# Driverless street sweeper: product brief

**Who needs it**
- Cleaning contractors on campuses, in parks and in business estates. They cannot staff the early shift.
- A small battery vehicle with no seat or cab, which sweeps paths by itself. The contractor's own cleaners empty and charge it.

**Work**
- Clean a strip at least 950 mm wide at 5 km/h.
- Pick up sand, leaves and drink cans (66 mm) without raising dust.
- Carry 60 kg of litter, with at least 35 litres held securely.
- One person empties it without tools and lifts no more than 25 kg at a time.

**Duty**
- Eight hours on a charge; 48 V; peak draw 2,000 W.
- Laden: 10° ramps up to 20 m long, and 30 mm edges at full speed.
- Turn round on a 2.8 m path.
- Work in rain.

**Size and mass**
- At most 1,850 mm long, 1,200 mm wide and 1,250 mm high, everything included.
- At most 400 kg empty.

**People nearby**
- Stop functions to performance level d of ISO 13849-1.
- Touching a person at 0.3 m/s, it pushes with no more than 200 N.

**Must accept**
- A 19.5-inch screen on each flank: case 490 x 294 x 42 mm, 100 mm mounting square.
- Two of the fleet's lidars: 103 mm across, 72 mm high, one M6 centre screw, two 4 mm dowels 89 mm apart.
- The fleet's 48 V, 30 A charging plug.

**Business**
- 200 machines a year.
- Factory cost at most €18,000.
- The maker is a sheet-metal and turning shop. It has no budget for moulds of body-panel size, and two fitters build each machine.

---

# From brief to sweeper

## What the road asks
I allow 400 kg rolling: about 340 kg of machine and 60 kg of litter. A 10° ramp then pulls back with 400 × 9.81 × sin 10° = 681 N, and 2% drag adds 78 N. I estimate 4.1 kN at the front axle from a 30 mm edge at full speed; that needs a test.

## Design decisions

**1. Brush the litter up; do not suck it.** A 500 mm nozzle with a 20 mm gap at 20 m/s moves 0.2 m³/s. At 2.5 kPa and half efficiency that takes 1,000 W. A roller and a small dust fan need about 350 W, which saves 5 kWh in eight hours.

**2. One wheel in front, two behind.** Two disc brushes of 420 mm feed the middle and sweep about 1,080 mm. Between them some 240 mm stays free: room for one 80 mm tyre, not for a steered pair. The wheelbase is 720 and the track 730. Steering reaches ±70°, so the rear axle's middle turns on 720 / tan 70° = 262 mm, and the bumper's outer end on about 1.25 m.

**3. Throw over the top, into a hopper behind.** A forward throw would put the hopper where the steering and brushes are. The roller is 260 across and 500 long. At 609 rpm its rim runs at 8.3 m/s. The inlet is over 75 mm high, so a can lying down passes, and the throw plate stands 100 mm off the roller's core. The battery lies on the deck. Behind the hopper, its 260 mm would make the machine 1,910 long.

**4. Brushes that give way.** One self-locking 750 N actuator lifts both side brushes, about 19 kg or 186 N. The beam hangs in a slot of its rod, so the actuator cannot force the brushes into the road. Each brush has a hinged wing for humps and an arm that swings 15° inward against a spring. A second actuator lifts the roller: 750 N on a 134 mm lever gives 100 Nm, against about 8 kg × 210 mm = 16 Nm. Its stroke also follows the roller's wear.

**5. One transaxle.** Two hub motors would need two drivers and two brakes, which the cost aim speaks against. The ramp needs 759 N × 0.13 m = 99 Nm. The axle gives 66 Nm rated and 160 Nm peak, and 20 m of ramp lasts 14 s. Its brake holds 150 Nm against 89. The price is that one spinning wheel loses the drive, and most of the brake with it. Whether the brake still holds on a ramp with one wheel on wet leaves has to be worked out; if not, the differential needs a lock. Solid tyres cannot puncture.

**6. Steering that carries its own loads.** The wheel stands under the steering axis. With 1,600 N on it, friction of 0.8 and a mean arm of 25 mm, turning on the spot takes 32 Nm; the servo gives 45. Two taper roller bearings keep wheel loads out of its gearbox. The S355 stem is 35 mm at its lower seat, 173 mm above the axle. Bar this thick yields at 335 MPa, so the stem holds up to 335 × 4,209 / 173 = 8.2 kN.

**7. Emptying by hand.** Of three bins, one brimming with wet sand would weigh 13 × 2 + 2 = 28 kg. Four of 10 litres weigh 10 × 2 + 2 = 22 kg, level with the lip. They stand in a stainless hopper that draws out on rollers and nylon skids, then lands on its own wheels. The skids' friction, 0.3 against a fall of 0.16, holds it when let go. The inner two bins come out first, because the rim overlaps the outer two.

**8. Dust.** The fan draws a calculated 360 m³/h through a 300 × 400 pleated filter. Through the 490 × 90 throat that is an inward 2.3 m/s. A shaker on the filter's seat drops the dust back.

**9. Energy.** Sweeping takes about 750 W: traction 150, roller 170, side brushes 60, fan 180, steering 10, computer, sensors and screens 130, lamps and losses 50. Eight hours take 6.0 kWh of 48 V × 135 Ah = 6.5 kWh. Lead at 35 Wh/kg would weigh 185 kg instead of 49 and break the mass limit, so the pack is lithium iron phosphate.

**10. Touching people.** A sensing edge sits on a sprung bow with 50 mm of travel. Its two springs push with 70 to 185 N. The bow reaches as far out as the side brushes; 160 mm shorter on each side, it would let them strike first. The low bar behind ends just beyond the front posts, because at full width it would stop the bow after about 29 mm. The nose lidar's shelf is cut off 240 mm above the road, under the lowest beams; 39 mm higher, it would hide them to the sides. A monitored safety relay cuts drives, brake feed and brush motors while the computer stays on.

**11. A frame that is also the tunnel.** The 4 mm side plates wall the roller tunnel and the hopper bay, and carry axle and yoke. A 5 mm deck on 40 × 40 × 2 rails takes tapped holes, so units screw down from above.

**12. A formed shell.** Moulded body panels are ruled out by tooling, and hand-laid glass fibre by labour. ABS, vacuum formed and 4 mm thick, needs only simple tools, but asks for rounded edges and draft: the hood's flanks lean in by 1.5°. Over 40 °C the flank round a 947 mm doorway grows about 3 mm more than steel, so steel rebates sit on 3 mm elastic beads.

**13. Cables.** Power runs along the right of a cable ladder on the deck, signals mainly along the left. Brush arms, yoke and bumper have loops. Each screen's cable has a loop of 560 mm, so its door can stand on the road.

## Making, at 200 a year
- Frame, arms, brackets, filter box: laser-cut and bent S235 with sawn tube, welded. Frame parts are powder coated.
- Hubs, stem, pins, bosses: turned.
- Rims: spun halves that clamp the tyre, alike on all three wheels.
- Hopper: stainless 304. Bins: 1.5 mm aluminium 5052. Both TIG welded.
- Shell, doors, hood: formed ABS, trimmed and painted; shell seams bonded and backed with glass tape.
- Hood grip: printed nylon. Two small roof fins: injection moulded.
- Flaps and seals: die or laser cut.
- Bought: transaxle, motors, actuators, battery, bearings, brushes, filter, sensors, screens, safety relay.

## Assembly
1. Weld and coat the frame; fit flaps, skids and bumper struts.
2. Fit rear axle, steering and front wheel.
3. Fit roller, yoke and chain, then the brush lift.
4. Fit shaker and filter.
5. Mount battery, electronics, cable ladder, fan and upper frame; run the hopper in.
6. Bond the shell in a jig and lower it on.
7. Fit nose lidar, bumper, hood, doors, low panels and side brushes.

For service, the hood tilts 40° and the doors unhook after two screws each. The filter drops into the empty hopper bay after four wing nuts. The roller draws out to the left once low panel, idler arm, bearing, cover and hub are off.

## Check against the brief
- **Strip:** met, about 1,080 mm. Once the side brushes have worn by some 20 mm, their wings hang low enough to pass the bumper's bosses, with only 1 mm between. Welding can use that up, so the wings' notches must be 5 mm deeper. **Cans:** the inlet clears them; pick-up to be tested, as with sand and leaves. **Speed:** 102 rpm gives 5.0 km/h on new 260 mm tyres, but 4.8 once the 4 mm tread is gone: missed. The axle must reach 106 rpm.
- **Litter:** volume met, about 40 litres below the bins' lips; the 60 kg load to be tested.
- **Emptying:** no tools, met. The lift is 15 + 2 = 17 kg if the bins fill evenly, and 22 kg for one filled with wet sand level with the lip; filling and the pull on the full hopper are to be tested. Another 1.5 litres heaped on top make 25 kg, and the bins' walls, 100 mm above the lips, can hold more. Fill sensors over the bins must prevent that.
- **Size:** met, about 1,650 × 1,080 × 1,118 mm. **Mass:** about 340 kg by estimate; to be weighed.
- **Eight hours:** not shown. The estimate leaves 8% spare, which an ageing battery will use up. To be tested; if sweeping takes over 810 W, the battery must grow.
- **Peak draw:** 759 N × 1.39 m/s = 1,055 W; at 80% efficiency, with 600 W for the rest, about 1,920 W, or 1,970 with the fan at its full 230 W. Steering and lifts can use up what is left, so the computer must slow fan or roller on ramps. To be tested.
- **Ramps:** torque and brake suffice while both rear wheels grip. At a sharp foot the hopper's rear wheels count, 60 mm up and 310 mm behind the axle. At 350 mm they would just touch at 10°; the 40 mm gain 40 × tan 10° = 7 mm of clearance. The tread is 4 mm deep, so the clearance on worn, laden tyres is to be tested; if they touch, the hopper's floor and wheels must sit higher.
- **Edges:** stem 8.2 kN against an estimated 4.1 for a single blow; fatigue at its 1 mm fillet by the lower bearing has to be worked out, and the whole machine to be tested.
- **Turning:** met. The bow's ends turn on √(953² + 804²) = 1,247 mm, so the machine needs about 2.5 m of the 2.8 m path.
- **Rain, dust:** to be tested. **Level d:** to be validated.
- **Contact force:** on the level, 80 ms of delay and the brake take about 40 mm, which would be all of a 40 mm travel; the bow's 50 mm leave 10 to spare. To be tested. At 50 mm its springs reach 162 + 10 × 2.3 = 185 N, to be measured. Down a 10° ramp, stopping from 0.3 m/s would take about 57 mm, and about 93 if the drive lets go before the brake bites. At 3° even that takes only about 46 mm, so down anything steeper the computer keeps to 0.1 m/s near people. On the 10° ramp the machine, let go for 80 ms, then runs 13 mm and reaches 0.22 m/s, and the brake takes 0.22² / (2 × 1.37) = 18 mm: 31 mm in all, to be tested too.
- **Screens:** the 493 × 297 mm openings take the 490 × 294 case, and the straps' holes are 100 mm apart. But the straps stand 42 mm behind the bezel, and the squeezed gasket takes 1.4 of that, so the 42 mm deep case does not fit: missed. The straps must be 1.4 mm deeper. **Lidars:** met, an M6 screw and two 4 mm dowels 89 mm apart on each seat. **Charging plug:** the socket is rated 48 V, 30 A; its fit has to be checked against the plug's drawing.
- **Cost, two fitters:** not costed; parts and the fitters' hours have to be worked out against €18,000. Formed panels, one transaxle and catalogue brushes serve it; the fins' moulds do not.

Weak spot: the tail has no contact edge, only sonars, so the limit on contact force is missed when the machine backs into someone. The tail needs a sensing edge on the safety relay. Two things have to be worked out: where it sits, as the tail's tip stands out above the hopper's handle, and an input of its own that bars reversing but leaves the way forward free.

To the buyer: the tail's edge, the wings' deeper notches, the faster axle, the bins' fill sensors and the screens' deeper straps are not yet in the model that follows. The edge holds up the release, because it protects people. Must an aged battery still last eight hours? It would have to be larger and heavier.

design.py (build123d, millimetres) builds the pieces and their assembly, and ends with product, the parts list, where each made piece names the folder of its shop programs. Its other words: bodies: what moves as one, the first standing still; joins: how the copies of a body hold; joints: a tree, each at 0 in the pose drawn; stops: copies that meet at the end of a range; loops: pins that close a linkage; couples: gears, screws, belts and cables; rolls: how it runs on the floor; springs: their two ends; order: each copy with the way it comes from, and how far; show: about six seconds of the product at work; along: threaded on before the wire is fixed; carries: the load of its use; yearly: how many are made in a year; spec: the ratings, loads, sizes and flows of such a product; drives: what moves each axis; tools: tool points with their payload; harnesses: wires and cables with their ends, holds and runs, cut to length. Part 1 of 6:

FILE: design.py
"""Driverless street sweeper. The rear axle lies at x = 0, the nose points to -x and the left flank is -y.
Body panels and frame plates are drawn about the vehicle's datum; all other pieces about their own origin."""

import functools
import math

from build123d import *


LEFT, RIGHT = SIDES = (-1, 1)
CLEAR = {3: 3.4, 4: 4.5, 5: 5.5, 6: 6.6, 8: 9, 10: 11}  # clearance holes; a hole at the screw's own size is tapped
PITCH = {3: 0.5, 4: 0.7, 5: 0.8, 6: 1, 8: 1.25, 10: 1.5, 16: 2}
TAP_DRILL = {3: 2.5, 4: 3.3, 5: 4.2, 6: 5, 8: 6.8, 10: 8.5}
KEY_L, LONG_KEY_L = 18, 32
KEYS = {15: (5, 3, 2.3), 18: (6, 3.5, 2.8), 20: (6, 3.5, 2.8)}  # DIN 6885 by shaft: key, depth in the shaft, depth in the hub

# Shell
HALF, WALL, GAP = 425, 4, 3  # half width
SEAM_Y, TAIL_SEAM_X = 404, 378  # the one-piece shell is bonded from formed panels
NOSE_X, NOSE_BOW_R, NOSE_R, EDGE_R, CREASE_R = -972, 4500, 80, 24, 31
TUCK_Z, TUCK_R = 135, 190
SKIRT_X, SKIRT_Z, BROW_Z = 405, 88, 166
TAIL_LINE = [(SKIRT_X, -20), (SKIRT_X, 555, 220), (528, 703, CREASE_R), (360, 978), (800, 978), (800, -20)]
ROOF_ROWS = [  # x, height in the middle, fall to the flank, height of the hood's crest
    (-1000, 787, 138, 14), (-850, 824, 112, 13), (-700, 861, 82, 9), (-550, 899, 70, 4), (-400, 926, 61, 0), (-250, 934, 50, 0),
    (-100, 931, 43, 0), (50, 924, 37, 0), (200, 916, 31, 0), (350, 906, 26, 0), (500, 894, 22, 0), (650, 880, 20, 0)]
CREST_Y, CREST_RUN, CREST_AT, CREST_SLOPE = 130, 110, (-700, 859), 14
HINGE_AT, HINGE_Y, HINGE_T, HOOD_OPEN, SPOKE, DISC_T, HINGE_LUG_T = (-350, 878), 70, 3, 40, 203, 2, 6
HOOD_X, HOOD_GAP, HOOD_DRAFT = -415, 5, 1.5
HOOD_SEAL = (8, 390, 3.5, 1.5)  # reach under the hood, half length, foot, bead
HOOD_FRONT, HOOD_REAR_Z = (-920, 645), 835
NOSE_TOP = HOOD_FRONT[1] - HOOD_GAP / 2
HOOD_LINE = [(-1050, HOOD_FRONT[1]), (*HOOD_FRONT, 12), (-648, 784, 1750), (HOOD_X, HOOD_REAR_Z, 3), (HOOD_X, 1100), (-1050, 1100)]
SILL_LINE = [(-1050, BROW_Z), (-592, BROW_Z, 150), (-463, 65, 20), (-196, 65, 8), (-128, 245, 170), (122, 296, 115), (166, 65), (322, 69, 200), (372, SKIRT_Z, 30), (600, SKIRT_Z), (600, 0), (-1050, 0)]
DOOR_X, DOOR_Z = (-595, 352), (398, 859)
DOOR_LINE = [(DOOR_X[0], DOOR_Z[0], 3), (DOOR_X[1], DOOR_Z[0], 3), (DOOR_X[1], DOOR_Z[1], 105), (-230, DOOR_Z[1], 600), (-420, 814, 500), (DOOR_X[0], 700, 150)]
PANEL_X, PANEL_Z = (-848, -144), 278
PANEL_LINE = [(PANEL_X[0], 20), (PANEL_X[1], 20), (PANEL_X[1], PANEL_Z, 3), (PANEL_X[0], PANEL_Z, 3)]
SCREEN_AT, BEZEL, BEZEL_R, RECESS, BEVEL, GLASS = (-8, 647), (620, 340), 72, 9, 20, 4
PICTURE, SCREEN_CASE = (440, 248), (490, 294, 42)
BEZEL_BEAD_W, BEZEL_BEAD_T, FOOT_BEAD_T = 19, 0.5, 2  # elastic beads let the door move on the bezel and on the feet of the screen's strap
SCREEN_STRAP_X, SCREEN_STRAP_W, SCREEN_STRAP_FOOT = SCREEN_CASE[0] / 2 + 6, 128, 50
LOUVRE_AT, LOUVRE, LOUVRE_PITCH, LOUVRES = (-760, 420), (238, 20), 46, 4
LOUVRE_SHEET, LOUVRE_T, LOUVRE_RISE = (264, 186), 1.5, 9
LOUVRE_BEAD_T = 0.5  # an elastic bead lets the ABS move on the aluminium
LOUVRE_Y = HALF - WALL - LOUVRE_BEAD_T
SONAR_X, SONAR_Z, NECK, NECK_HOLE = (-879, 319), 338, 22, 22.6  # M22 x 1.5 of IEC 60947-5-1; sensors, lamps, aerials and sockets share this neck
MAGNET_D, POCKET = 20, 2  # pocket: how deep magnets, pegs and hooks are let into a panel
DOOR_MAGNETS, DOOR_SCREWS = [(-569, 424), (-569, 600), (-400, 791), (326, 424), (326, 480)], [(-330, 424), (200, 424)]
TONGUE_X, TONGUE_Z, TONGUE = (-150, 160), (797, 821, 853), (80, 2)  # heights: foot, knee, tip
PANEL_MAGNETS, PANEL_PEGS, PANEL_HOOKS = [(-824, 195), (-824, 240), (-510, 152), (-186, 152)], [(-510, 185), (-180, 185)], [(-720, 259), (-260, 259)]
PANEL_WINDOWS, PANEL_WINDOW_Z = [(-810, -535), (-485, -201)], 264  # between the legs of the panel's rebate; the roller leaves by the second
REBATE_T, REBATE_IN, REBATE_OUT, BOND, SEAM, GASKET_T = 2, 38, 16, 0.1, 0.17, 2  # glue lines of laps and of the dressed and filled seams
BEAD_T, DOOR_SEAL = 3, (4, 12, 4)  # an elastic bead lets the ABS move 1.5 mm at each end of a steel rebate; seal: from and to inside the seam, free height
TAPE_LAP, TAPE_T = 25, 2  # glass tape is laminated over the back of every seam, and carries its load
NOSE_MOUNT_Y, NOSE_MOUNT = 232, (64, 70, 60)  # reach, width, height
GRIP, GRIP_T, LOCK_AT, LOCK_L, CAM, STRIKER_W = (100, 25, 25), 3, (160, 606), 38, (48, 18, 3), 40  # grip: width, height, depth
HAND_ROOM, HAND_ROOM_Y, HAND_ROOM_R = [(SKIRT_X + 2, 400), (SKIRT_X + 2, 596, 30), (600, 720), (600, 400)], 120, 25  # a hollow in the tail, round the hopper's handle
REAR_SONAR_AT, TAIL_SONAR_AT = (350, 250), (120, 665)  # the second pair looks aft and down from under the tail's tip, with the sounder between them
APRON_T, APRON_LAP, TAIL_SEAL = 3, 12, (378, 12, 16)  # rubber over the slot round the deck; seal: half length, width, free thickness
TIE_MOUNT_AT, TIE_MOUNT = (-365, 732), (25, 6)  # on each door: width, height
DRAIN_AT, DRAIN_D, FRAME_SEAM = (-858, 395), 7, (1, 0.3)  # the seam round the screen's frame: width, depth
PEDESTAL_Z, PEDESTAL_X, PEDESTAL_Y, PEDESTAL_R = 1057, (-277, -133), 70, 80
PEDESTAL_SLOPES = (47, 49, 34)  # front, sides, rear
FIN_ROOT, FIN_T, UPPER_FIN, LOWER_FIN = -190, 3, (1015, 36, -52), (973, 33, 12)  # underside, height, tip
LIDAR_X, LIDAR_Z, LIDAR_D, LIDAR_H = -208, 1046, 103, 72
SHELF_Z, SHELF_TIP, SHELF_FOOT, SHELF_T, SHELF_R, SHELF_CUT, CHIN_Z = 279, -1092, 132, 3, 7, 39, 122
SHELF_Y, SHELF_TIP_Y, SHELF_FOOT_Y = 140, 50, 40  # half widths
NOSE_LIDAR_AT, NOSE_LIDAR_TILT, NICHE = (-994, 0, 250), 13, (116, 164, 274)  # niche: width, height, height of its middle
HEADLAMP_Y, HEADLAMP_Z, HEADLAMP_D, HEADLAMP_HOLE = 290, 284, 190, 160
CAMERA_Z = 590
HATCH_Y, HATCH_Z = 305, 520
ANTENNA_AT, AMBER_AT, ROOF_STOP_AT = (163, 265), (320, 305), (193, -140)
TAIL_LAMP_Y, TAIL_LAMP_Z = 350, 650
TAIL_PROUD = 0.15  # the formed tail is this much thicker under its lamps
LIDAR_DOWELS, LIDAR_LEAD = 89, 23

# Frame
DECK_Z, DECK_T, DECK_X, DECK_Y, SERVICE_TOP = 420, 5, (-930, 395), 389, 535
TOP = DECK_Z + DECK_T
RAIL, FLAT_RAIL, RAIL_Y, RAIL_X = (40, 40, 2), (20, 40, 2), 310, (-910, 376)  # tubes: width, height, wall
PLATE_Y, PLATE_T, PLATE_FRONT, PLATE_Z = 286, 4, -500, 60
BULKHEAD_X, THROAT_X, THROAT, TUNNEL_T = -497, -180, (490, 90, 351), 3  # throat: width, height, height of its middle
LOW_BAR_Z, LOW_BAR_Y, POST_Y = 133, 205, 175
NOSE_PLATE_Z, NOSE_SCREWS, NOSE_BRACKET_T = (262, 380), [(-34, 342), (34, 342)], 4
HOOP, HOOP_X, HOOP_Y, HOOP_TOP, FOOT, FOOT_PITCH = (25, 25, 1.5), (LIDAR_X, 250), 338, 880, (84, 36, 5), 60
MAST_Y, MAST_HEAD_T, DRIVER_HOLE, PAD_Y, PAD = 28, 6, 12, 200, (24, 60, 30)
MOUNT_Y, MOUNT_HOLE, SHELL_MOUNTS, BRACKET_T = 372, 11, (-660, -190, 250), 3
BUMPER_X, BUMPER_R, BUMPER_ARC, BUMPER_END, BUMPER, BOSS_L, CAP_T = -1108, 600, 23, 325, (20, 20, 2), 40, 3
# From 0.3 m/s the machine stops 38 mm after the edge trips (80 ms, then 1230 N on 400 kg). The bow gives way by 50 mm, at 70 to 185 N.
BUMPER_TRAVEL, STRUT_BORE, BUMPER_SPRING = 50, (13, 95), (12, 1.6, 44, 30)  # spring: diameter, wire, coils, preload
BUMPER_PIN_D, PLUG_L, PLUG_PIN_L, BUMPER_MOUNT, MOUNT_STUD = 5, 14, 26, (20, 15), (6, 8)
TIE_TAB, TIE_SLOT = (10, 16, 3), (3, 8)  # behind the bow's middle; the safety edge's cable crosses to it in a loop beside the left strut

# Wheels and steering
TYRE_D, TYRE_W, RIM_D, RIM_SEAT, RIM_W, RIM_T, WHEEL_PCD, WHEEL_CLOCK = 260, 80, 154, 132, 34, 2.5, 88, 44
TYRE_RIBS = (84, 116)  # radii
AXLE_Z, TRACK, HUB_D = TYRE_D / 2, 730, 46  # track
SADDLE_Z, SADDLE_T, SADDLE_Y, SADDLE_PITCH, AXLE_MOTOR = 160, 6, 250, 72, (-92, 25)
STEER_X, STEER_RANGE, STEER_SPAN, STEER_PLATE, STEER_PCD, SERVO_PCD = -720, 70, 160, (200, 180, 8), 100, 100
CROWN_Z, CROWN_T, FORK_Y, FORK_T, STEER_STOP_R, STEER_STOP_D = 282, 10, 52, 8, 74, 20
STEER_PLATE_Z = DECK_Z - RAIL[1] - STEER_PLATE[2]
TAPER_W, LOWER_TAPER_W, LOWER_CONE_Z, UPPER_CONE_Z = 16.25, 18, 21, 77.25  # bearings 30205 and, below it, 32007; heights above the crown

# Side brushes
BRUSH_D, BRUSH_DISC, BRUSH_H, BRUSH_TILT, TUFTS, BRUSH_PCD = 420, (240, 18), 128, 3, 72, 80
LIFT_X, LIFT_Z, LIFT_RANGE, BEAM, BEAM_KNEE, GUIDE_Y, GUIDE_PCD = -885, 182, (-40, 10), (60, 724, 8), 230, 120, 43
BEAM_Z, BEAM_HALF, WING_Y, WING_FLOAT, WING_BACK, HEIGHT_SCREW_AT, HEIGHT_SCREW_L = LIFT_Z - BEAM[2], 152, 65, 3, 55, (38, 140), 25  # each brush's wing hinges on the beam
TYRE_ROOM = 142  # the beam's edge keeps this radius free round the steering axis
ARM_Y, ARM, ARM_T, ARM_KNEE, ARM_OUT, ARM_SWING, ARM_POST, HEEL = 300, 152, 6, 42, 13, 15, 94, (-12, 44)
BUSH_FLANGE, GEARMOTOR_HOLES, HUB_DROP, SPRING_Z, SPRING_D, SPRING_WIRE = 2, 70, 30, 24, 20, 2.8
SPRING_COILS, SPRING_PULL = 20, 24  # 125 N on a 40 mm lever, three times the brush's drag
ACTUATOR, STROKE, FLOAT, EYE_W, LUG_H, LUG_T = 155, 50, 17, 18, 28, 5  # actuator: between its eyes when run in; float: the slot in its rod's end

# Roller
ROLLER_AT, ROLLER_D, ROLLER_L, CORE_D = (-335, 130), 260, 500, 70
# The stroke lifts the roller 40 mm and follows its wear 38 mm down; at any setting it can ride up 27 mm against its own 80 N.
ROLLER_LIFT, YOKE_SWING, ROLLER_ACTUATOR_AT, ROLLER_ACTUATOR_SLANT = (-STROKE / 2, STROKE / 2), 11, (-578, -185), 35
LEVER_OFFSET, LEVER_PIN_D, LEVER_PIN_Z = 22, 6, -16  # the lever's face from the actuator; its cross pin from that face
YOKE_AT, YOKE_Y, YOKE_T, ROLLER_MOTOR_AT, ROLLER_MOTOR_PCD = (-545, 205), 304, 6, (-577, 292), 90
FLANGE_PITCH, FLANGE_T = 90, 11  # flange bearing UCFL204
SHIM_T = 2  # beside each yoke hub; chosen from 0 to 4 to suit the welded frame
CHAIN_PITCH, TEETH, CHAIN_Y, GUARD_Y, GUARD_T, GUARD_POSTS = 9.525, (13, 32), 355, (340, 382), 3, (0.3, 0.58)  # chain ISO 606 06B
CHAIN_SETTING, GUARD_R, GUARD_BACK_T, GUARD_PLAY = (-2, 10), (42, 62), 2, 0.1  # the motor's travel in its slots takes up two links; 84 links need 291.5 between centres
# The inlet flap trails aft to the road. It is the ramp that turns the roller's throw upward, and lies 10 to 12 mm off the bristles, new or worn.
INLET_Z, INLET_RAKE, INLET_LIP, INLET_FLAP, INLET_FLAP_T, FINGERS, SLIT = 97, 43, 24, (7, 15, 129), 2, 19, 1.5  # flap: its top, screws and tip, from the bulkhead's knee
THROW_LINE, THROW_T = [(-481.5, 90), (-478, 270), (-440, 345), (-365, 386), (-280, 390)], 2
COVER, COVER_SCREWS, FLAP_Z, FLAP_T, STRIP = (320, 236, 3), (300, 252, 100), (4, 71, 79), 4, (16, 2)  # screws: pitch, heights; flap: lower edge, screws, upper edge
FLAP_L, FLAP_SCREWS, SKIRT_SCREWS = 564, (-255, -85, 85, 255), (-115, 0, 115)

# Hopper, filter and fan
HOPPER_Y, HOPPER_T, HOPPER_TOP, HOPPER_X, HOPPER_LIP, RIM_Y, RIM_BORDER, SEAL_T = 260, 1.5, 410.5, (-170, DECK_X[1]), 50, 261, 22, 10
HOPPER_LINE = [(HOPPER_X[0], 256), (80, 226), (80, 75), (HOPPER_X[1], 75), (HOPPER_X[1], HOPPER_TOP)]
BINS, BIN_W, BIN_T, BIN_PLAY, BIN_HANDLE, BIN_HANDLE_AT = 4, 127, 1.5, 1.5, (20, 2), (145, 388)  # level with wet sand, a bin weighs 22 kg; the inner two are lifted out first
HOPPER_SWITCH_AT, HOPPER_TAG = (363, -270), (18, 3)
CASTOR_X, CASTOR_Z, LATCH_Z, LATCH_T = (105, 310), 97, 448, 5  # latched, its four wheels clear the road by 60, as the frame does
# It runs in like a drawer: its rails slide up the nylon skids in the bay's mouth, and the rollers on its nose run between runners and keepers.
# The skids' friction (0.3 against a fall of 0.16) holds it wherever it is let go: full, it is drawn with 50 to 130 N; empty, it goes home with 130 N.
NOSE_ROLLER_AT, GUIDE_ROLLER_D, SKID_AT, SKID, SKID_PITCH = (-148, 398), 40, (348, 271), (20, 25, 50), 28
KEEPER_X, KEEPER_Y, KEEPER_T, KEEPER_PLAY = (-110, 145, 200), 272, 6, 1  # start, lowest point, end of its lead-in
RUNNER, RUNNER_SLOPE, HOPPER_RAIL, RAIL_SLOPE, RAIL_MITRE, OVERRUN = (20, 6, 240), 6, (20, 6, 465), 9, 45, 15  # overrun: past the roller, when home
BAY_LIP, BAY_LIP_Z, BAY_FLARE = (26, 260), 240, 35  # flared lips catch a hopper that comes 19 mm aside
CENTRING_X, CENTRING_Z, CENTRING_FORK, CENTRING_SLOT = -150, 237, (62, 52), (9, 18, 34, 36)  # slot: width, from, to, width of its mouth
HANDLE_D, HANDLE_WALL, HANDLE_R, HANDLE_LINE = 22, 2, 44, [(300, 160), (476, 282), (433, 478), (452, 566)]
# With the hopper out, four wing nuts let the filter down in its tray into the bay, dirty side first. Doors, lid and shaker stay where they are.
FILTER_X, FILTER_Z, FILTER, FILTER_BOX, FILTER_STUDS, BOX_T = 110, 445, (300, 400, 80), (340, 500, 322), (200, 416), 2
FILTER_TRAY, FILTER_HATCH, FILTER_WINDOW, SEAT_T, SHAKER_BRIDGE = (308, 446, 15), (324, 474), (260, 360), 4, 70
# At 4,000 rpm the wheel's rim runs at 44 m/s and makes 1,390 Pa: 360 m3/h through duct, filter and flaps, for 230 W.
FAN_Z, IMPELLER_D, IMPELLER_T, BLADES, BLADE, BLADE_TAB, INLET_D = 586, 210, 3, 8, (50, 55, 2), 16, 110
VOLUTE, SCROLL_R, SCROLL_W, SCROLL_T, FAN_PLATE_T, FAN_HOLES = (113, 122, 133, 148), 105, 70, 1.5, 5, 80  # volute: from the axis to its left, lower, right and upper wall
DUCT, PIPE, PIPE_AT, PIPE_MITRE, DUCT_END_Z = (SCROLL_W, 70, 1.5), (120, 40, 1.5), (-90, -348), 60, 421  # the fan's air leaves through the deck, into the left wheel arch
STUD_L, SHAKER_HOLES, LID_SEAL = 105, (50, 70), (6, 4)  # seal: free, squeezed
LID_STUD_L, LID_STUD_Y, LID_EAR, LID_EAR_DROP = 30, 230, (30, 27, 5), 9

# Electrics
BATTERY_X, BATTERY, TRAY_T, STRAP_PITCH, STRAP_Y = -440, (260, 480, 250), 2, 180, 264
STRAP_W, STRAP_GAP, STRAP_PAD = 30, 4, (460, 6)  # each strap presses on the battery through a foam pad: length, free thickness
STRAP_H = TRAY_T + BATTERY[2] + STRAP_GAP
BOARD_AT, BOARD, BOARD_HOLES, STANDOFF, CONTROL_BOX = (-738, -258), (190, 130, 2), [(x, y) for x in (-89, 0, 89) for y in (-59, 59)], 10, (210, 180, 84)
PILLARS, PILLAR_L, BOX_LID_H = (160, 152), 85, 12  # the pillars set the squeeze of the lid's seal
GLAND_Z, GLANDS, LOOM_GLAND_Y, LOOM_HOLE, LOOM_D = 492, {"J1": 66, "J3": 40, "J2": 14, "J4": -22}, -50, 28, 19.5  # cable entries, from the board's middle
UNIT_FOOT = 5
UNITS = {  # middle x, middle y, length, width, height
    "Computer": (-190, -200, 210, 124, 62), "Navigation unit": (30, -318, 110, 64, 36), "Router": (150, -318, 90, 64, 30),
    "Converter 24 V": (-775, 318, 190, 84, 52), "Converter 12 V": (-775, 215, 150, 74, 36), "Fuse block": (-520, 330, 190, 88, 36),
    "Contactor": (-370, 330, 76, 56, 66), "Main fuse": (-290, 308, 64, 96, 26), "Traction driver": (-190, 200, 180, 100, 52), "Roller driver": (60, 314, 160, 84, 46),
    "Safety relay": (-385, -336, 170, 80, 36)}
CABLE_RAIL_X, CABLE_RAIL_Y, CABLE_RAIL_Z, CABLE_RAIL, RAIL_FOOT = (-882, 315), 280, 545, (16, 5), (23, 31)  # foot: to its screw, to its end
LEG_X, LEG_Y, LEG_W, LEG_T, LEG_FOOT = (-600, -420, -80, 145), 265, 20, 4, (18, 27)  # no span is over 340: 200 N in its middle gives 165 MPa
RUNG_X = (-860, -614, -285, 298)  # the control box's lid lifts out between the first two
GROMMET_HOLE, CORD_D, POWER_CORD_D = 16, 5.6, 8.5
GROMMETS = {  # through the deck
    "left brush": (-720, -108), "right brush": (-720, 108), "brush lift": (-840, -105), "roller lift": (-520, -356), "bumper": (-890, -172), "nose lidar": (-845, 70),
    "roller signal": (-598, 0), "axle signal": (-100, 350), "left lamp": (-900, -355), "right lamp": (-900, 355), "left sonar": (330, -355), "right sonar": (330, 355)}
POWER_GROMMETS = {"roller power": (-598, -45), "axle power": (-130, 350)}
AXLE_CABLE_HOLE, SHAKER_GROMMET, NOSE_TIE = (-111, 216), (FILTER_X, 590), (75, 290)
SERVO_SOCKETS, FAN_SOCKETS = [(20, 13, 233), (20, -15, 233)], [(52, 0, 110), (-52, 0, 110)]  # mouths for power and CAN
SERVICE_Z, SERVICE = 474, {"Charge socket": 200, "Isolator": 110, "Rear stop": -200, "Data port": -110}

# Turned pieces, along z from "start": each step of "outside" and "inside" is a diameter and the z at which it ends.
# "taps": the threaded hole in the low (-1) or high (1) end, as size and depth; "hollow": a plain one in the low end.
CHAMFER = 0.5
REAR_HUB = dict(start=-35, outside=[(HUB_D, -14.5), (108, -RIM_T), (HUB_D, 10)], inside=[(20, 10)])
FRONT_HUB = dict(start=-35, outside=[(HUB_D, -14.5), (108, -RIM_T), (HUB_D, 35)], inside=[(34.98, -25), (30, 25), (34.98, 35)])
FRONT_AXLE = dict(start=-FORK_Y, outside=[(22, -35), (16.98, FORK_Y - 0.3)], taps={-1: (8, 18), 1: (8, 18)})
AXLE_SPACER = dict(start=0, outside=[(22, FORK_Y - 35)], inside=[(17.2, FORK_Y - 35)])
BEARING_SPACER = dict(start=-25, outside=[(22, 25)], inside=[(17.2, 25)])
STEERING_STEM = dict(start=-CROWN_T, outside=[(35.8, 0), (45, LOWER_CONE_Z), (34.99, 57), (24.99, 76), (20, 88), (17.98, 131.5)], grooves=[(18.4, 76, 78)], thread=(20, 1, 78, 88), root=(LOWER_CONE_Z, 1))
STEERING_HOUSING = dict(start=11, outside=[(78, 78), (118, 90), (70, 94)], inside=[(61.95, LOWER_CONE_Z + LOWER_TAPER_W), (55, 43), (45, UPPER_CONE_Z - TAPER_W), (51.95, 94)])
GUIDE_ROD = dict(start=-5, outside=[(13.8, 0), (24, 167), (19.9, 300)], taps={-1: (8, 20), 1: (8, 20)})
GUIDE_BUSH = dict(start=-72, outside=[(32, 0), (54, 7)], inside=[(20.2, 7)])
PIVOT_SLEEVE = dict(start=0, outside=[(33.8, 6), (38, 50)], inside=[(26, 50)])
PIVOT_BUSH = dict(start=-16, outside=[(26.07, 0), (33, BUSH_FLANGE)], inside=[(20.15, BUSH_FLANGE)])
PIVOT_PIN = dict(start=-5, outside=[(13.8, 0), (19.95, 54.3)], taps={-1: (8, 19), 1: (8, 19)})
STOP_POST = dict(start=-5, outside=[(7.8, 0), (12, 32)], grooves=[(9, 14.5, 17.5), (9, 22.5, 25.5)])
BRUSH_HUB = dict(start=-HUB_DROP - 3, outside=[(39.8, -HUB_DROP), (98, 16 - HUB_DROP), (34, 0)], inside=[(15, 0)])
CLEVIS_PIN = dict(start=-3, outside=[(13, 0), (7.9, 33)], grooves=[(6, 29.5, 30.3)])
WING_PIN = dict(start=-3, outside=[(13, 0), (7.95, BEAM[0] + 4)], grooves=[(6, BEAM[0] + 0.5, BEAM[0] + 1.3)])
LIFT_STUD = dict(start=-YOKE_T, outside=[(11.8, 0), (16, 12.5), (7.9, 35)], grooves=[(6, 31.5, 32.3)])
LEVER_HUB = dict(start=-26, outside=[(36, -YOKE_T), (29.8, 6)], inside=[(20.1, 6)])
CROSS_SHAFT = dict(start=-318, outside=[(17.98, -296.5), (19.95, -268), (20, 268), (19.95, 296.5), (17.98, 318)], taps={-1: (8, 20), 1: (8, 20)})
YOKE_HUB = dict(start=SHIM_T, outside=[(42, 9.5), (35.8, 24)], inside=[(18, 24)])
ROLLER_HUB = dict(start=-24, outside=[(CORE_D - 0.4, 0), (88, 4), (44, 24)], inside=[(20.1, 24)])
ROLLER_SHAFT, LUG_SLOT, HUB_SCREW_Z, YOKE_KEY_Y, STEM_KEY_Z = (-348, 374), (12, 24, 8), 13, 307, 113  # slot: width, radius of its end, depth under the flange
GUARD_POST = dict(start=-5, outside=[(7.8, 0), (18, GUARD_Y[0] - GUARD_PLAY - GUARD_BACK_T - YOKE_Y - YOKE_T), (14, GUARD_Y[1] - GUARD_T - YOKE_Y - YOKE_T)], taps={1: (6, 14)})
CASTOR_STUB = dict(start=-2, outside=[(9.8, 0), (18, 2), (7.9, 21.5)], grooves=[(6, 18.4, 19.2)])
GUIDE_ROLLER = dict(start=0, outside=[(GUIDE_ROLLER_D, 16)], inside=[(8.2, 16)])
BUMPER_STRUT = dict(start=-22, outside=[(21.7, -14), (17.9, 95)], taps={1: (MOUNT_STUD[0], MOUNT_STUD[1] + 2)}, hollow=STRUT_BORE)
PLUG_Z = BUMPER_STRUT["start"] - BUMPER_TRAVEL
BUMPER_PLUG = dict(start=PLUG_Z - PLUG_L, outside=[(21.9, PLUG_Z)])
BUMPER_BOSS, BOSS_HOLE = dict(start=PLUG_Z - PLUG_L, outside=[(24.8, 0), (27, BOSS_L)], inside=[(22, -14), (19, BOSS_L - 25), (22, BOSS_L)]), 25
BUMPER_BUSH = dict(start=-24, outside=[(22.08, 0), (30, 3)], inside=[(18.2, 3)])
BUMPER_SPRING_L = BUMPER_TRAVEL + STRUT_BORE[1] + 0.3
PANEL_PEG = dict(start=-10, outside=[(8.6, 0), (MAGNET_D, POCKET)])
PANEL_HOOK = dict(start=-8.5, outside=[(MAGNET_D, POCKET)], grooves=[(8, -5.5, -2.5), (8, -3, 0)])
DOOR_BOSS = dict(start=-21, outside=[(11.8, -BEAD_T), (20, 0)], taps={1: (6, 14)})
HOPPER_WHEEL = dict(start=0, outside=[(74, 16)], inside=[(8.2, 16)])
IMPELLER_HUB = dict(start=0, outside=[(36, 3), (29.8, 26)], inside=[(15, 26)])

# Sockets on top of the bought units: kind and place from the unit's middle
SOCKET_H = 8
SOCKETS = {
    "Computer": {"power": ("M12 power", -60, 30), "can": ("M8 3", -20, 30), "nose lidar": ("M12 8", -60, -20), "camera": ("USB-C", -20, -20), "service": ("USB-C", 20, 5),
                 "roof lidar": ("M12 8", 20, 30), "navigation": ("M12 8", 20, -20), "router": ("RJ45", 60, -35), "left screen": ("USB-C", 60, 0), "right screen": ("USB-C", 60, 35)},
    "Navigation unit": {"data": ("M12 8", -24, 0), "left aerial": ("SMA", 22, -14), "right aerial": ("SMA", 22, 14)},
    "Router": {"data": ("RJ45", -12, 0)},
    "Converter 24 V": {"in": ("XT60", 50, 15), "out": ("XT60", -50, 15)},
    "Converter 12 V": {"in": ("XT30", 35, 0), "out": ("XT60", -35, 0)},
    "Fuse block": {"standby feed": ("ring M6", 66, 24), "drive feed": ("ring M6", 60, -2), "minus": ("ring M6", -66, 0), "24": ("XT60", -36, 22), "12": ("XT30", -36, -12),
                   "steering": ("XT30", -4, -12), "fan": ("XT30", -4, 22), "traction": ("XT90", 28, -12), "roller": ("XT90", 28, 22)},
    "Contactor": {"in": ("ring M6", 14, 8), "out": ("ring M6", -14, 8), "coil": ("Micro-Fit 2x3", 0, -16)},
    "Main fuse": {"in": ("ring M6", 0, 28), "out": ("ring M6", 0, -18)},
    "Traction driver": {"power": ("XT90", -50, 20), "can": ("M8 3", -50, -20), "phases": ("MR60", 10, 20), "hall": ("Micro-Fit 2x4", 50, 20), "stop": ("M8 6", -20, -20)},
    "Safety relay": {"edge": ("M8 3", -58, -8), "board": ("M12 8", -22, -8), "drives": ("M12 12", 16, -8), "stops": ("M12 12", 54, -8), "interlocks": ("M8 6", 60, 22)},
    "Roller driver": {"power": ("XT90", -10, 20), "can": ("M8 3", 45, 20), "phases": ("MR60", -45, 20), "hall": ("Micro-Fit 2x3", 18, 20), "stop": ("M8 3", 58, 2)}}
BATTERY_POLES = {"plus": ("ring M8", 35, 200), "minus": ("ring M8", -35, 200), "charge": ("XT90", 40, 140), "can": ("M8 3", 0, -190)}
BOARD_PLUGS = {  # the net on each pin
    "J1": ["GND", "+24V"], "J2": ["LEFT+", "LEFT-"], "J3": ["RIGHT+", "RIGHT-"], "J4": ["LIFT_A", "LIFT_B", "POT+", "LIFT_AT", "GND", "GND"],
    "J5": ["VLOGIC", "GND", "SAFE24", "RESTART-", "VAUX", "BUMP"], "J6": ["ROLL_A", "ROLL_B", "POT+", "ROLL_AT", "GND", "GND", "VAUX", "SHAKER-"],
    "J7": [net for lamp in ("HEAD-", "TAIL-", "FLASH-") for net in ("VLAMP", lamp) * 2],
    "J8": [net for k in range(1, 7) for net in ("+5V", f"TRIG{k % 3 + 1}", "GND", f"ECHO{k}")], "J9": ["CANH", "CANL", "GND"] * 6,
    "J10": [*(net for k in (7, 8) for net in ("+5V", f"TRIG{k % 3 + 1}", "GND", f"ECHO{k}")), "VLAMP", "SOUND-"]}


# ---------------------------------------------------------------- sketching and placing
def outline(points, grow=0):
    """A closed outline through (x, y) corners; a third number rounds that corner. grow moves the whole outline outward."""
    if sum(a[0] * b[1] - a[1] * b[0] for a, b in zip(points, points[1:] + points[:1])) < 0:
        points = points[::-1]
    bends = []
    for before, (x, y, *radius), after in zip(points[-1:] + points, points, points[1:] + points[:1]):
        a, b = (Vector(x, y) - Vector(before[:2])).normalized(), (Vector(after[:2]) - Vector(x, y)).normalized()
        corner, turn = Vector(x, y) + Vector((a + b).Y, -(a + b).X) * (grow / (1 + a.dot(b))), math.atan2(a.cross(b).Z, a.dot(b))
        cut = max(radius[0] + grow * math.copysign(1, turn), 0) * math.tan(abs(turn) / 2) if radius else 0
        bends.append((corner - a * cut, corner + b * cut, a))
    with BuildSketch() as sketch:
        with BuildLine():
            for (start, end, way), following in zip(bends, bends[1:] + bends[:1]):
                if (end - start).length > 1e-6:
                    TangentArc(start, end, tangent=way)
                if (following[0] - end).length > 1e-6:
                    Line(end, following[0])
        make_face()
    return sketch.sketch


def folded(points, t, radius=None):
    """The section of a bent sheet: points run along one face, and the metal lies to their left."""
    radius, line = radius or t, [Vector(p) for p in points]
    ways = [(b - a).normalized() for a, b in zip(line, line[1:])]
    near, far = [], []
    for p, a, b in zip(line, [ways[0], *ways], [*ways, ways[-1]]):
        q, turn = p + Vector(-(a + b).Y, (a + b).X) * (t / (1 + a.dot(b))), a.cross(b).Z
        near.append((p.X, p.Y, radius + t * (turn > 0))[:3 if a is not b else 2])
        far.append((q.X, q.Y, radius + t * (turn < 0))[:3 if a is not b else 2])
    return outline(near + far[::-1])


def at(x, y, z, way=(0, 0, 1), turn=0):
    """A place whose z axis points along way."""
    way = Vector(way).normalized()
    across = Vector(0, 1, 0) if abs(way.X) > 0.7 else Vector(1, 0, 0)
    return Plane((x, y, z), across - way * across.dot(way), way).location * Rot(0, 0, turn)


def polar(radius, angle):
    return radius * math.cos(math.radians(angle)), radius * math.sin(math.radians(angle))


def ring(diameter, count, first=0):
    return [polar(diameter / 2, first + 360 * k / count) for k in range(count)]


def corners(length, width):
    return [(i * length / 2, j * width / 2) for i in SIDES for j in SIDES]


def spread(places, points, z=0, flip=False):
    """The points of a hole pattern at height z on each of the places."""
    return [place * Pos(x, y, z) * Rot(180 * flip, 0, 0) for place in places for x, y in points]


def plan(places):
    return [(p.position.X, p.position.Y) for p in places]


def edge_near(builder, point):
    return min(builder.edges(), key=lambda e: (e @ 0.5 - Vector(point)).length)


def pierce(diameter, points):
    """Round holes in the sketch that is being drawn."""
    with Locations(list(points)):
        Circle(diameter / 2, mode=Mode.SUBTRACT)


def steps_of(start, steps, inward=1):
    """The (radius, z) line of a row of turned steps, with a chamfer on each corner that stands out."""
    line, radii = [], [-math.inf * inward, *(d / 2 for d, _ in steps), -math.inf * inward]
    for k, (z0, z1) in enumerate(zip([start, *(z for _, z in steps)], (z for _, z in steps)), 1):
        r = radii[k]
        low, high = (min(CHAMFER, (r - radii[k + side]) * inward) for side in SIDES)
        line += [(r - low * inward, z0), (r, z0 + low)] if low > 0 else [(r, z0)]
        line += [(r, z1 - high), (r - high * inward, z1)] if high > 0 else [(r, z1)]
    return [b for a, b in zip([None, *line], line) if not a or math.dist(a, b) > 1e-6]


def turned(start, outside, inside=(), taps=None, grooves=(), thread=None, root=None, hollow=None):
    """A piece revolved about z, with its grooves and tapped ends."""
    end = outside[-1][1]
    with BuildPart() as piece:
        with BuildSketch(Plane.XZ) as section:
            Polygon(*steps_of(start, outside), *(steps_of(start, inside, -1)[::-1] or [(0, end), (0, start)]), align=None)
            if root:
                fillet(section.vertices().filter_by(lambda v: abs(v.Y - root[0]) < 0.01).sort_by(Axis.X)[0], root[1])
            for diameter, z0, z1 in grooves:
                with Locations((diameter / 2, z0)):
                    Rectangle(10, z1 - z0, align=Align.MIN, mode=Mode.SUBTRACT)
            if hollow:
                radius, floor = hollow[0] / 2, start + hollow[1]
                Polygon((0, start), (radius, start), (radius, floor), (0, floor + 0.6 * radius), align=None, mode=Mode.SUBTRACT)
        revolve()
        for way, (size, depth) in (taps or {}).items():
            core, drilled = TAP_DRILL[size] / 2, depth + 3 * PITCH[size]
            with BuildSketch(Plane.XZ):
                Polygon(*[(r, (end if way > 0 else start) - way * z) for r, z in ((0, 0), (size / 2, 0), (size / 2, depth), (core, depth), (core, drilled), (0, drilled + 0.6 * core))], align=None)
            revolve(mode=Mode.SUBTRACT)
    return piece.part


def cross_drilled(sizes, diameter, z):
    """A turned piece with a hole along y for a cross pin."""
    with BuildPart() as piece:
        add(turned(**sizes))
        with Locations(at(0, 0, z, (0, 1, 0))):
            Hole(diameter / 2, 20)
    return piece.part


def box_tube(section, length):
    """A length of hollow section along z, about its middle."""
    width, height, wall = section
    with BuildPart() as tube:
        with BuildSketch():
            RectangleRounded(width, height, 1.5 * wall)
            RectangleRounded(width - 2 * wall, height - 2 * wall, wall / 2, mode=Mode.SUBTRACT)
        extrude(amount=length / 2, both=True)
    return tube.part


def pan(length, width, height, t):
    """A sheet with four flanges bent up and open, relieved corners; outside sizes."""
    trough = lambda size: folded([(-size / 2, height), (-size / 2, 0), (size / 2, 0), (size / 2, height)], t)
    with BuildPart() as tray:
        extrude(Plane.XZ * trough(length), width / 2 - 3 * t, both=True)
        extrude(Plane.YZ * trough(width), length / 2 - 3 * t, both=True)
    return tray.part


def rod(diameter, z0, z1, x=0, y=0, mode=Mode.ADD):
    """A cylinder along z in the part that is being built."""
    with Locations((x, y, (z0 + z1) / 2)):
        Cylinder(diameter / 2, abs(z1 - z0), mode=mode)


def block(x0, x1, y0, y1, z0, z1, mode=Mode.ADD):
    with Locations((x0, y0, z0)):
        Box(x1 - x0, y1 - y0, z1 - z0, align=Align.MIN, mode=mode)


def hub_keyway(shaft, z0, z1):
    key, _, depth = KEYS[shaft]
    block(0, shaft / 2 + depth, -key / 2, key / 2, z0, z1, Mode.SUBTRACT)


def key_seat(shaft, z, length):
    """The pocket for a parallel key on the +x side of a shaft along z."""
    key, depth, _ = KEYS[shaft]
    with BuildSketch(Plane.YZ.offset(shaft / 2 - depth)) as seat:
        with Locations((0, z)):
            SlotOverall(length, key, rotation=90)
    extrude(seat.sketch, key, mode=Mode.SUBTRACT)


def key_place(shaft, z):
    return Pos(shaft / 2 - KEYS[shaft][1], 0, z) * Rot(0, 90, 0)


# ---------------------------------------------------------------- the skin
HOOD_PLACE = Pos(HOOD_FRONT[0], 0, HOOD_FRONT[1]) * Rot(0, -CREST_SLOPE, 0)
NOSE_LIDAR_PLACE = Pos(NOSE_LIDAR_AT) * Rot(0, -NOSE_LIDAR_TILT, 0)


def roof_height(row, y):
    _, height, fall, crest = row
    u, s = abs(y) / HALF, min(max((abs(y) - CREST_Y) / CREST_RUN, 0), 1)
    return height - fall * (0.45 * u ** 2 + 0.55 * u ** 8) - crest * s * s * (3 - 2 * s)


@functools.cache
def skin(inset=0, drafted=False):
    """The body as one solid, or the room inside a wall of inset. drafted leans the flanks in for the hood's tool."""
    across = range(-440, 441, 40)
    with BuildPart() as body:
        for row, a, b in zip(ROOF_ROWS, ROOF_ROWS[:1] + ROOF_ROWS, ROOF_ROWS[1:] + ROOF_ROWS[-1:]):
            steep = lambda y: math.hypot(1, (roof_height(b, y) - roof_height(a, y)) / (b[0] - a[0]), roof_height(row, y + 0.5) - roof_height(row, y - 0.5))
            crown = [Vector(y, roof_height(row, y) - inset * steep(y)) for y in across]
            with BuildSketch(Plane.YZ.offset(row[0])):
                with BuildLine():
                    add(Edge.make_spline(crown, parameters=list(range(len(crown)))))
                    Polyline(crown[-1], (across[-1], 0), (across[0], 0), crown[0])
                make_face()
        loft()
        with BuildSketch():  # bowed nose
            with Locations((NOSE_X, 0)):
                Rectangle(200, 900)
            with Locations((NOSE_X + NOSE_BOW_R, 0)):
                Circle(NOSE_BOW_R - inset, mode=Mode.SUBTRACT)
        extrude(amount=1100, mode=Mode.SUBTRACT)
        extrude(Plane.XZ * outline(TAIL_LINE, inset), 500, both=True, mode=Mode.SUBTRACT)
        with BuildSketch(Plane(HOOD_PLACE * Plane.YZ.location) if drafted else Plane.YZ):  # flanks, tucked under at the sill
            if drafted:
                with Locations((0, 15)):
                    Trapezoid(2 * (HALF - inset + 400 * math.tan(math.radians(HOOD_DRAFT))), 800, 90 - HOOD_DRAFT)
            else:
                with BuildLine():
                    tuck = CenterArc((HALF - TUCK_R, TUCK_Z), TUCK_R - inset, 0, -35)
                    Polyline(tuck @ 0, (HALF - inset, 1100), (0, 1100))
                    Line(tuck @ 1, (0, (tuck @ 1).Y))
                    mirror(about=Plane.YZ)
                make_face()
        extrude(amount=620 if drafted else 1100, both=True, mode=Mode.INTERSECT)
        fillet(edge_near(body, (NOSE_X, 0, ROOF_ROWS[0][1])), NOSE_R - inset)
        if not drafted:
            fillet(edge_near(body, (SKIRT_X, 0, 900)), CREASE_R - inset)
        open_ends = [f for f in body.faces().filter_by(GeomType.PLANE) if abs(f.center().Y) < 1 and (drafted or f.normal_at().Z < -0.9)]
        rim = [e for e in body.edges() if abs((e @ 0.5).Y) > HALF - 50 and abs((e @ 0.5).Z - TUCK_Z) > 1 and not any(e in f.edges() for f in open_ends)]
        fillet(rim, EDGE_R - inset)
        if drafted:  # the flat top of the hood's crest
            split(bisect_by=Plane(Pos(CREST_AT[0], 0, CREST_AT[1]) * Rot(0, -CREST_SLOPE, 0)).offset(-inset), keep=Keep.BOTTOM)
    return body.part


def on_skin(point, way):
    """The place on the outer skin that a line from inside meets; its z axis is the skin's normal."""
    spot, normal = max(skin().find_intersection_points(Axis(point, way)), key=lambda hit: hit[0].dot(Vector(way)))
    return at(*spot, normal)


@functools.cache
def shell():
    with BuildPart() as wall:
        add(skin())
        add(skin(WALL), mode=Mode.SUBTRACT)
    return wall.part


@functools.cache
def pedestal(inset=0):
    front, side, rear = PEDESTAL_SLOPES
    with BuildPart() as block:
        with Locations((LIDAR_X, 0, PEDESTAL_Z - inset)):
            Box(900, 600, 190, align=(Align.CENTER, Align.CENTER, Align.MAX))
        for x, y, turn, slope in ((PEDESTAL_X[0], 0, 180, front), (PEDESTAL_X[1], 0, 0, rear), (LIDAR_X, PEDESTAL_Y, 90, side), (LIDAR_X, -PEDESTAL_Y, -90, side)):
            split(bisect_by=Plane(Pos(x, y, PEDESTAL_Z) * Rot(0, 0, turn) * Rot(0, slope, 0)).offset(-inset), keep=Keep.BOTTOM)
        fillet(block.edges().filter_by(Plane.XY, reverse=True), PEDESTAL_R - inset)
        fillet(block.edges().group_by(Axis.Z)[-1], 9 - inset)
    return block.part


@functools.cache
def roof_body(inset=0):
    with BuildPart() as body:
        add(skin(inset))
        add(pedestal(inset))
        foot = [e for e in body.edges() if (b := e.bounding_box()).min.Z > 890 and b.max.Z < 940 and b.min.Y > -300 and b.max.Y < 300]
        fillet(foot, 40 + inset)
    return body.part


def make_roof():
    with BuildPart() as roof:
        add(roof_body())
        add(roof_body(WALL), mode=Mode.SUBTRACT)
        front = HOOD_X + HOOD_GAP / 2
        with Locations((front, 0, 800)):
            Box(TAIL_SEAM_X - front - SEAM, 2 * (SEAM_Y - SEAM), 300, align=(Align.MIN, Align.CENTER, Align.MIN), mode=Mode.INTERSECT)
        with Locations((LIDAR_X, 0, PEDESTAL_Z)):
            Hole(LIDAR_D / 2 + 2, 20)
        with Locations(*ANTENNA_PLACES, *AMBER_PLACES, ROOF_STOP_PLACE):
            Hole(NECK_HOLE / 2, 10)
    return roof.part


def louvre_slots():
    half, high = LOUVRE[0] / 2, LOUVRE[1]
    slot = outline([(-half, 0, 3.5), (half, 0, 3.5), (half, high, 15), (-half, high, 15)])
    with BuildSketch() as slots:
        with Locations([(LOUVRE_AT[0], LOUVRE_AT[1] + k * LOUVRE_PITCH) for k in range(LOUVRES)]):
            add(slot)
    return slots.sketch


def flank_openings():
    """All that is trimmed from a flank, seen from the side."""
    cuts = [outline(HOOD_LINE, HOOD_GAP / 2), outline(DOOR_LINE, GAP / 2), outline(PANEL_LINE, GAP / 2), outline(SILL_LINE), louvre_slots()]
    with BuildSketch() as openings:
        add(cuts)
        with Locations([(x, SONAR_Z) for x in SONAR_X]):
            Circle(NECK_HOLE / 2)
        with Locations(DRAIN_AT):
            Circle(DRAIN_D / 2)
    return openings.sketch


@functools.cache
def make_left_flank():
    with BuildPart() as flank:
        add(shell())
        split(bisect_by=Plane.XZ.offset(SEAM_Y))
        extrude(Plane.XZ * flank_openings(), HALF + 10, mode=Mode.SUBTRACT)
    return flank.part


def make_right_flank():
    return mirror(make_left_flank(), Plane.XZ)


def nose_openings():
    """Lamp, camera, lock and lidar openings, the notch of the hood's grip and the V of the chin, seen from behind."""
    chin = outline([(-HALF, 60), (HALF, 60), (HALF, BROW_Z), (130, BROW_Z, 40), (70, CHIN_Z, 40), (-70, CHIN_Z, 40), (-130, BROW_Z, 40), (-HALF, BROW_Z)])
    with BuildSketch() as openings:
        add(chin)
        with Locations([(side * HEADLAMP_Y, HEADLAMP_Z) for side in SIDES]):
            Circle(HEADLAMP_HOLE / 2 + 1)
        with Locations((0, CAMERA_Z)):
            Circle(NECK_HOLE / 2)
        with Locations(LOCK_AT):
            Circle(NECK_HOLE / 2 + 0.2)
        with Locations((0, NOSE_TOP)):
            RectangleRounded(GRIP[0], 2 * GRIP[1], 8)
        with Locations((0, NICHE[2])):
            RectangleRounded(NICHE[0] + 1, NICHE[1] + 1, 20.5)
    return openings.sketch


def make_nose():
    with BuildPart() as nose:
        add(shell())
        with Locations((NOSE_X, 0, NOSE_TOP)):
            Box(80, 2 * (SEAM_Y - SEAM), 540, align=(Align.CENTER, Align.CENTER, Align.MAX), mode=Mode.INTERSECT)
        extrude(Plane.YZ * nose_openings(), NOSE_X - 10, mode=Mode.SUBTRACT)
    return nose.part


def tail_opening():
    return outline([(-HATCH_Y, 40), (HATCH_Y, 40), (HATCH_Y, HATCH_Z, 20), (-HATCH_Y, HATCH_Z, 20)])


@functools.cache
def tail_body(inset=0):
    front = SKIRT_X - 5
    with BuildPart() as hollow:
        extrude(Plane.XZ * outline(HAND_ROOM, inset), HALF, both=True)
        extrude(outline([(front, -HAND_ROOM_Y), (500, -HALF + 30), (500, HALF - 30), (front, HAND_ROOM_Y)], inset), 800, mode=Mode.INTERSECT)
        fillet([e for e in hollow.edges() if abs(e.center().Y) > 1 and e.center().X < 490 and e.center().Z > DECK_Z], HAND_ROOM_R + inset)
    with BuildPart() as body:
        add(skin(inset))
        add(hollow.part, mode=Mode.SUBTRACT)
        around = [face for face in body.faces() if face.bounding_box().size.Y > 2 * TAIL_LAMP_Y]
        fillet([e for face in around for e in face.edges() if all(abs(v.Y) < TAIL_LAMP_Y for v in e.vertices())], HAND_ROOM_R - inset)
    return body.part


def make_tail():
    with BuildPart() as tail:
        add(tail_body())
        add(tail_body(WALL), mode=Mode.SUBTRACT)
        with Locations((TAIL_SEAM_X, 0, SKIRT_Z)):
            Box(200, 2 * (SEAM_Y - SEAM), 900, align=(Align.MIN, Align.CENTER, Align.MIN), mode=Mode.INTERSECT)
        extrude(Plane.YZ * tail_opening(), 600, mode=Mode.SUBTRACT)
        with Locations(*TAIL_LAMP_PLACES, *REAR_SONAR_PLACES, *TAIL_SONAR_PLACES, SOUNDER_PLACE):
            Hole(NECK_HOLE / 2, 10)
    return tail.part


def make_hood():
    to_own = HOOD_PLACE.inverse()
    with BuildPart() as hood:
        add(to_own * skin(0, True))
        extrude(to_own * (Plane.XZ * outline(HOOD_LINE, -HOOD_GAP / 2)), HALF + 20, both=True, mode=Mode.INTERSECT)
        add(to_own * skin(WALL, True), mode=Mode.SUBTRACT)
    return hood.part


def door_body(inset=0):
    """A slab whose face is the door's, with the screen's bevelled recess."""
    shift = inset * math.tan(math.atan2(RECESS, BEVEL) / 2)
    with BuildPart() as slab:
        with Locations((sum(DOOR_X) / 2, inset - HALF, sum(DOOR_Z) / 2)):
            Box(DOOR_X[1] - DOOR_X[0] + 100, 70, DOOR_Z[1] - DOOR_Z[0] + 100, align=(Align.CENTER, Align.MIN, Align.CENTER))
        for depth, wider in ((0, BEVEL + 2 + shift), (RECESS, 2 + shift)):
            with BuildSketch(Plane.XZ.offset(HALF - inset - depth)):
                with Locations(SCREEN_AT):
                    RectangleRounded(BEZEL[0] + 2 * wider, BEZEL[1] + 2 * wider, BEZEL_R + wider)
        loft(ruled=True, mode=Mode.SUBTRACT)
    return slab.part


def door_openings():
    with BuildSketch() as opening:
        with Locations(SCREEN_AT):
            RectangleRounded(SCREEN_CASE[0] + 3, SCREEN_CASE[1] + 3, 4)
        with Locations(DOOR_SCREWS):
            Circle(CLEAR[8] / 2)
    return opening.sketch

@functools.cache
def make_left_door():
    with BuildPart() as door:
        add(door_body())
        add(door_body(WALL), mode=Mode.SUBTRACT)
        extrude(Plane.XZ * outline(DOOR_LINE, -GAP / 2), HALF + 10, mode=Mode.INTERSECT)
        extrude(Plane.XZ * door_openings(), HALF + 10, mode=Mode.SUBTRACT)
        with Locations([at(x, WALL - HALF, z, (0, 1, 0)) for x, z in DOOR_MAGNETS]):
            Hole(MAGNET_D / 2 + 0.2, POCKET)
    return door.part


def make_right_door():
    return mirror(make_left_door(), Plane.XZ)


def low_panel_outline():
    panel, sill = outline(PANEL_LINE, -GAP / 2), outline(SILL_LINE)
    with BuildSketch() as sketch:
        add(panel)
        add(sill, mode=Mode.SUBTRACT)
    return sketch.sketch


@functools.cache
def make_left_low_panel():
    with BuildPart() as panel:
        add(shell())
        extrude(Plane.XZ * low_panel_outline(), HALF + 10, mode=Mode.INTERSECT)
        with Locations([at(x, WALL - HALF, z, (0, 1, 0)) for x, z in PANEL_MAGNETS + PANEL_PEGS + PANEL_HOOKS]):
            Hole(MAGNET_D / 2 + 0.2, POCKET)
    return panel.part


def make_right_low_panel():
    return mirror(make_left_low_panel(), Plane.XZ)


def make_louvre_insert():
    """Four ramps behind the flank's slots: air leaves over their tops, and rain runs back out. z points into the body, y down."""
    length, width = LOUVRE
    rows = [(0, -width / 2 - k * LOUVRE_PITCH) for k in range(LOUVRES)]
    def hood(z):
        foot = [(-length / 2, -width / 2, z), (length / 2, -width / 2, z), (length / 2, width / 2, z), (-length / 2, width / 2, z)]
        a, b = [(end * (length / 2 - LOUVRE_RISE), -width / 2, z + LOUVRE_RISE) for end in SIDES]
        sides = [foot, [foot[0], foot[1], b, a], [a, b, foot[2], foot[3]], [foot[0], a, foot[3]], [foot[1], b, foot[2]]]
        return Solid(Shell([Face(Wire.make_polygon(side)) for side in sides]))
    with BuildPart() as insert:
        with BuildSketch():
            with Locations((0, (rows[0][1] + rows[-1][1]) / 2)):
                Rectangle(*LOUVRE_SHEET)
        extrude(amount=LOUVRE_T)
        with Locations(rows):
            add(hood(LOUVRE_T))
            add(hood(0), mode=Mode.SUBTRACT)
    return insert.part


def fin_body(z, height, tip, inset=0):
    def rim(up, back, flare):
        half, end = PEDESTAL_Y + (PEDESTAL_Z - z - up) / math.tan(math.radians(PEDESTAL_SLOPES[1])) - 1.5 * inset, tip - back - 1.5 * inset
        root = FIN_ROOT + 0.05 * up + inset
        return Pos(0, 0, z + up) * outline([(root, -half - 2), (end, -half - flare, 66 - inset), (end, half + flare, 66 - inset), (root, half + 2)])
    with BuildPart() as body:
        loft([rim(0, 0, 18), rim(height / 2, 15, 11), rim(height, 46, 2)])
        if inset:
            split(bisect_by=Plane.XY.offset(z + height - inset), keep=Keep.BOTTOM)
    return body.part


def fin(z, height, tip):
    """A cowl that grows out of the pedestal's sides and overhangs its back; it is open underneath."""
    with BuildPart() as cowl:
        add(fin_body(z, height, tip))
        add([fin_body(z, height, tip, FIN_T), pedestal(-BOND)], mode=Mode.SUBTRACT)
    return cowl.part


def make_upper_fin():
    return fin(*UPPER_FIN)


def make_lower_fin():
    return fin(*LOWER_FIN)


def shelf_body(inset=0):
    """The V-shaped cowl under the nose lidar."""
    reach = NOSE_X - SHELF_TIP
    with BuildPart() as body:
        extrude(Plane.XZ * outline([(SHELF_TIP, SHELF_Z - 7), (NOSE_X + reach / 3, SHELF_Z + 2), (NOSE_X + reach / 3, SHELF_Z - 4 * (SHELF_Z - SHELF_FOOT) / 3)], -inset), 250, both=True)
        for side in SIDES:
            a, b, c = Vector(NOSE_X, side * SHELF_Y, SHELF_Z), Vector(SHELF_TIP, side * SHELF_TIP_Y, SHELF_Z), Vector(NOSE_X, side * SHELF_FOOT_Y, SHELF_FOOT)
            split(bisect_by=Plane(a, z_dir=(c - a).cross(b - a) * side).offset(-inset), keep=Keep.BOTTOM)
        fillet([e for e in body.edges() if e.center().X < NOSE_X], SHELF_R - inset)
    return body.part


def make_lidar_shelf():
    """Cut off level, so that all the lidar's beams pass over it to the front and to both sides."""
    with BuildPart() as shelf:
        add(shelf_body())
        add(shelf_body(SHELF_T), mode=Mode.SUBTRACT)
        split(bisect_by=Plane.YZ.offset(NOSE_X - BOND), keep=Keep.BOTTOM)
        split(bisect_by=Plane.XY.offset(SHELF_Z - SHELF_CUT), keep=Keep.BOTTOM)
    return shelf.part


ANTENNA_PLACES = [on_skin((ANTENNA_AT[0], side * ANTENNA_AT[1], 800), (0, 0, 1)) for side in SIDES]
AMBER_PLACES = [on_skin((AMBER_AT[0], side * AMBER_AT[1], 800), (0, 0, 1)) for side in SIDES]
ROOF_STOP_PLACE = on_skin((*ROOF_STOP_AT, 800), (0, 0, 1))
TAIL_LAMP_PLACES = [on_skin((0, side * TAIL_LAMP_Y, TAIL_LAMP_Z), (1, 0, 0)) for side in SIDES]
HEADLAMP_PLACES = [on_skin((0, side * HEADLAMP_Y, HEADLAMP_Z), (-1, 0, 0)) for side in SIDES]
SONAR_PLACES = [at(x, side * HALF, SONAR_Z, (0, side, 0)) for side in SIDES for x in SONAR_X]
REAR_SONAR_PLACES = [at(SKIRT_X, side * REAR_SONAR_AT[0], REAR_SONAR_AT[1], (1, 0, 0)) for side in SIDES]
*TAIL_SONAR_PLACES, SOUNDER_PLACE = [on_skin((0, side * TAIL_SONAR_AT[0], TAIL_SONAR_AT[1]), (1, 0, 0)) for side in (*SIDES, 0)]
LOCK_PLACE = on_skin((0, *LOCK_AT), (-1, 0, 0))
CAMERA_PLACE = at(NOSE_X, 0, CAMERA_Z, (-1, 0, 0))
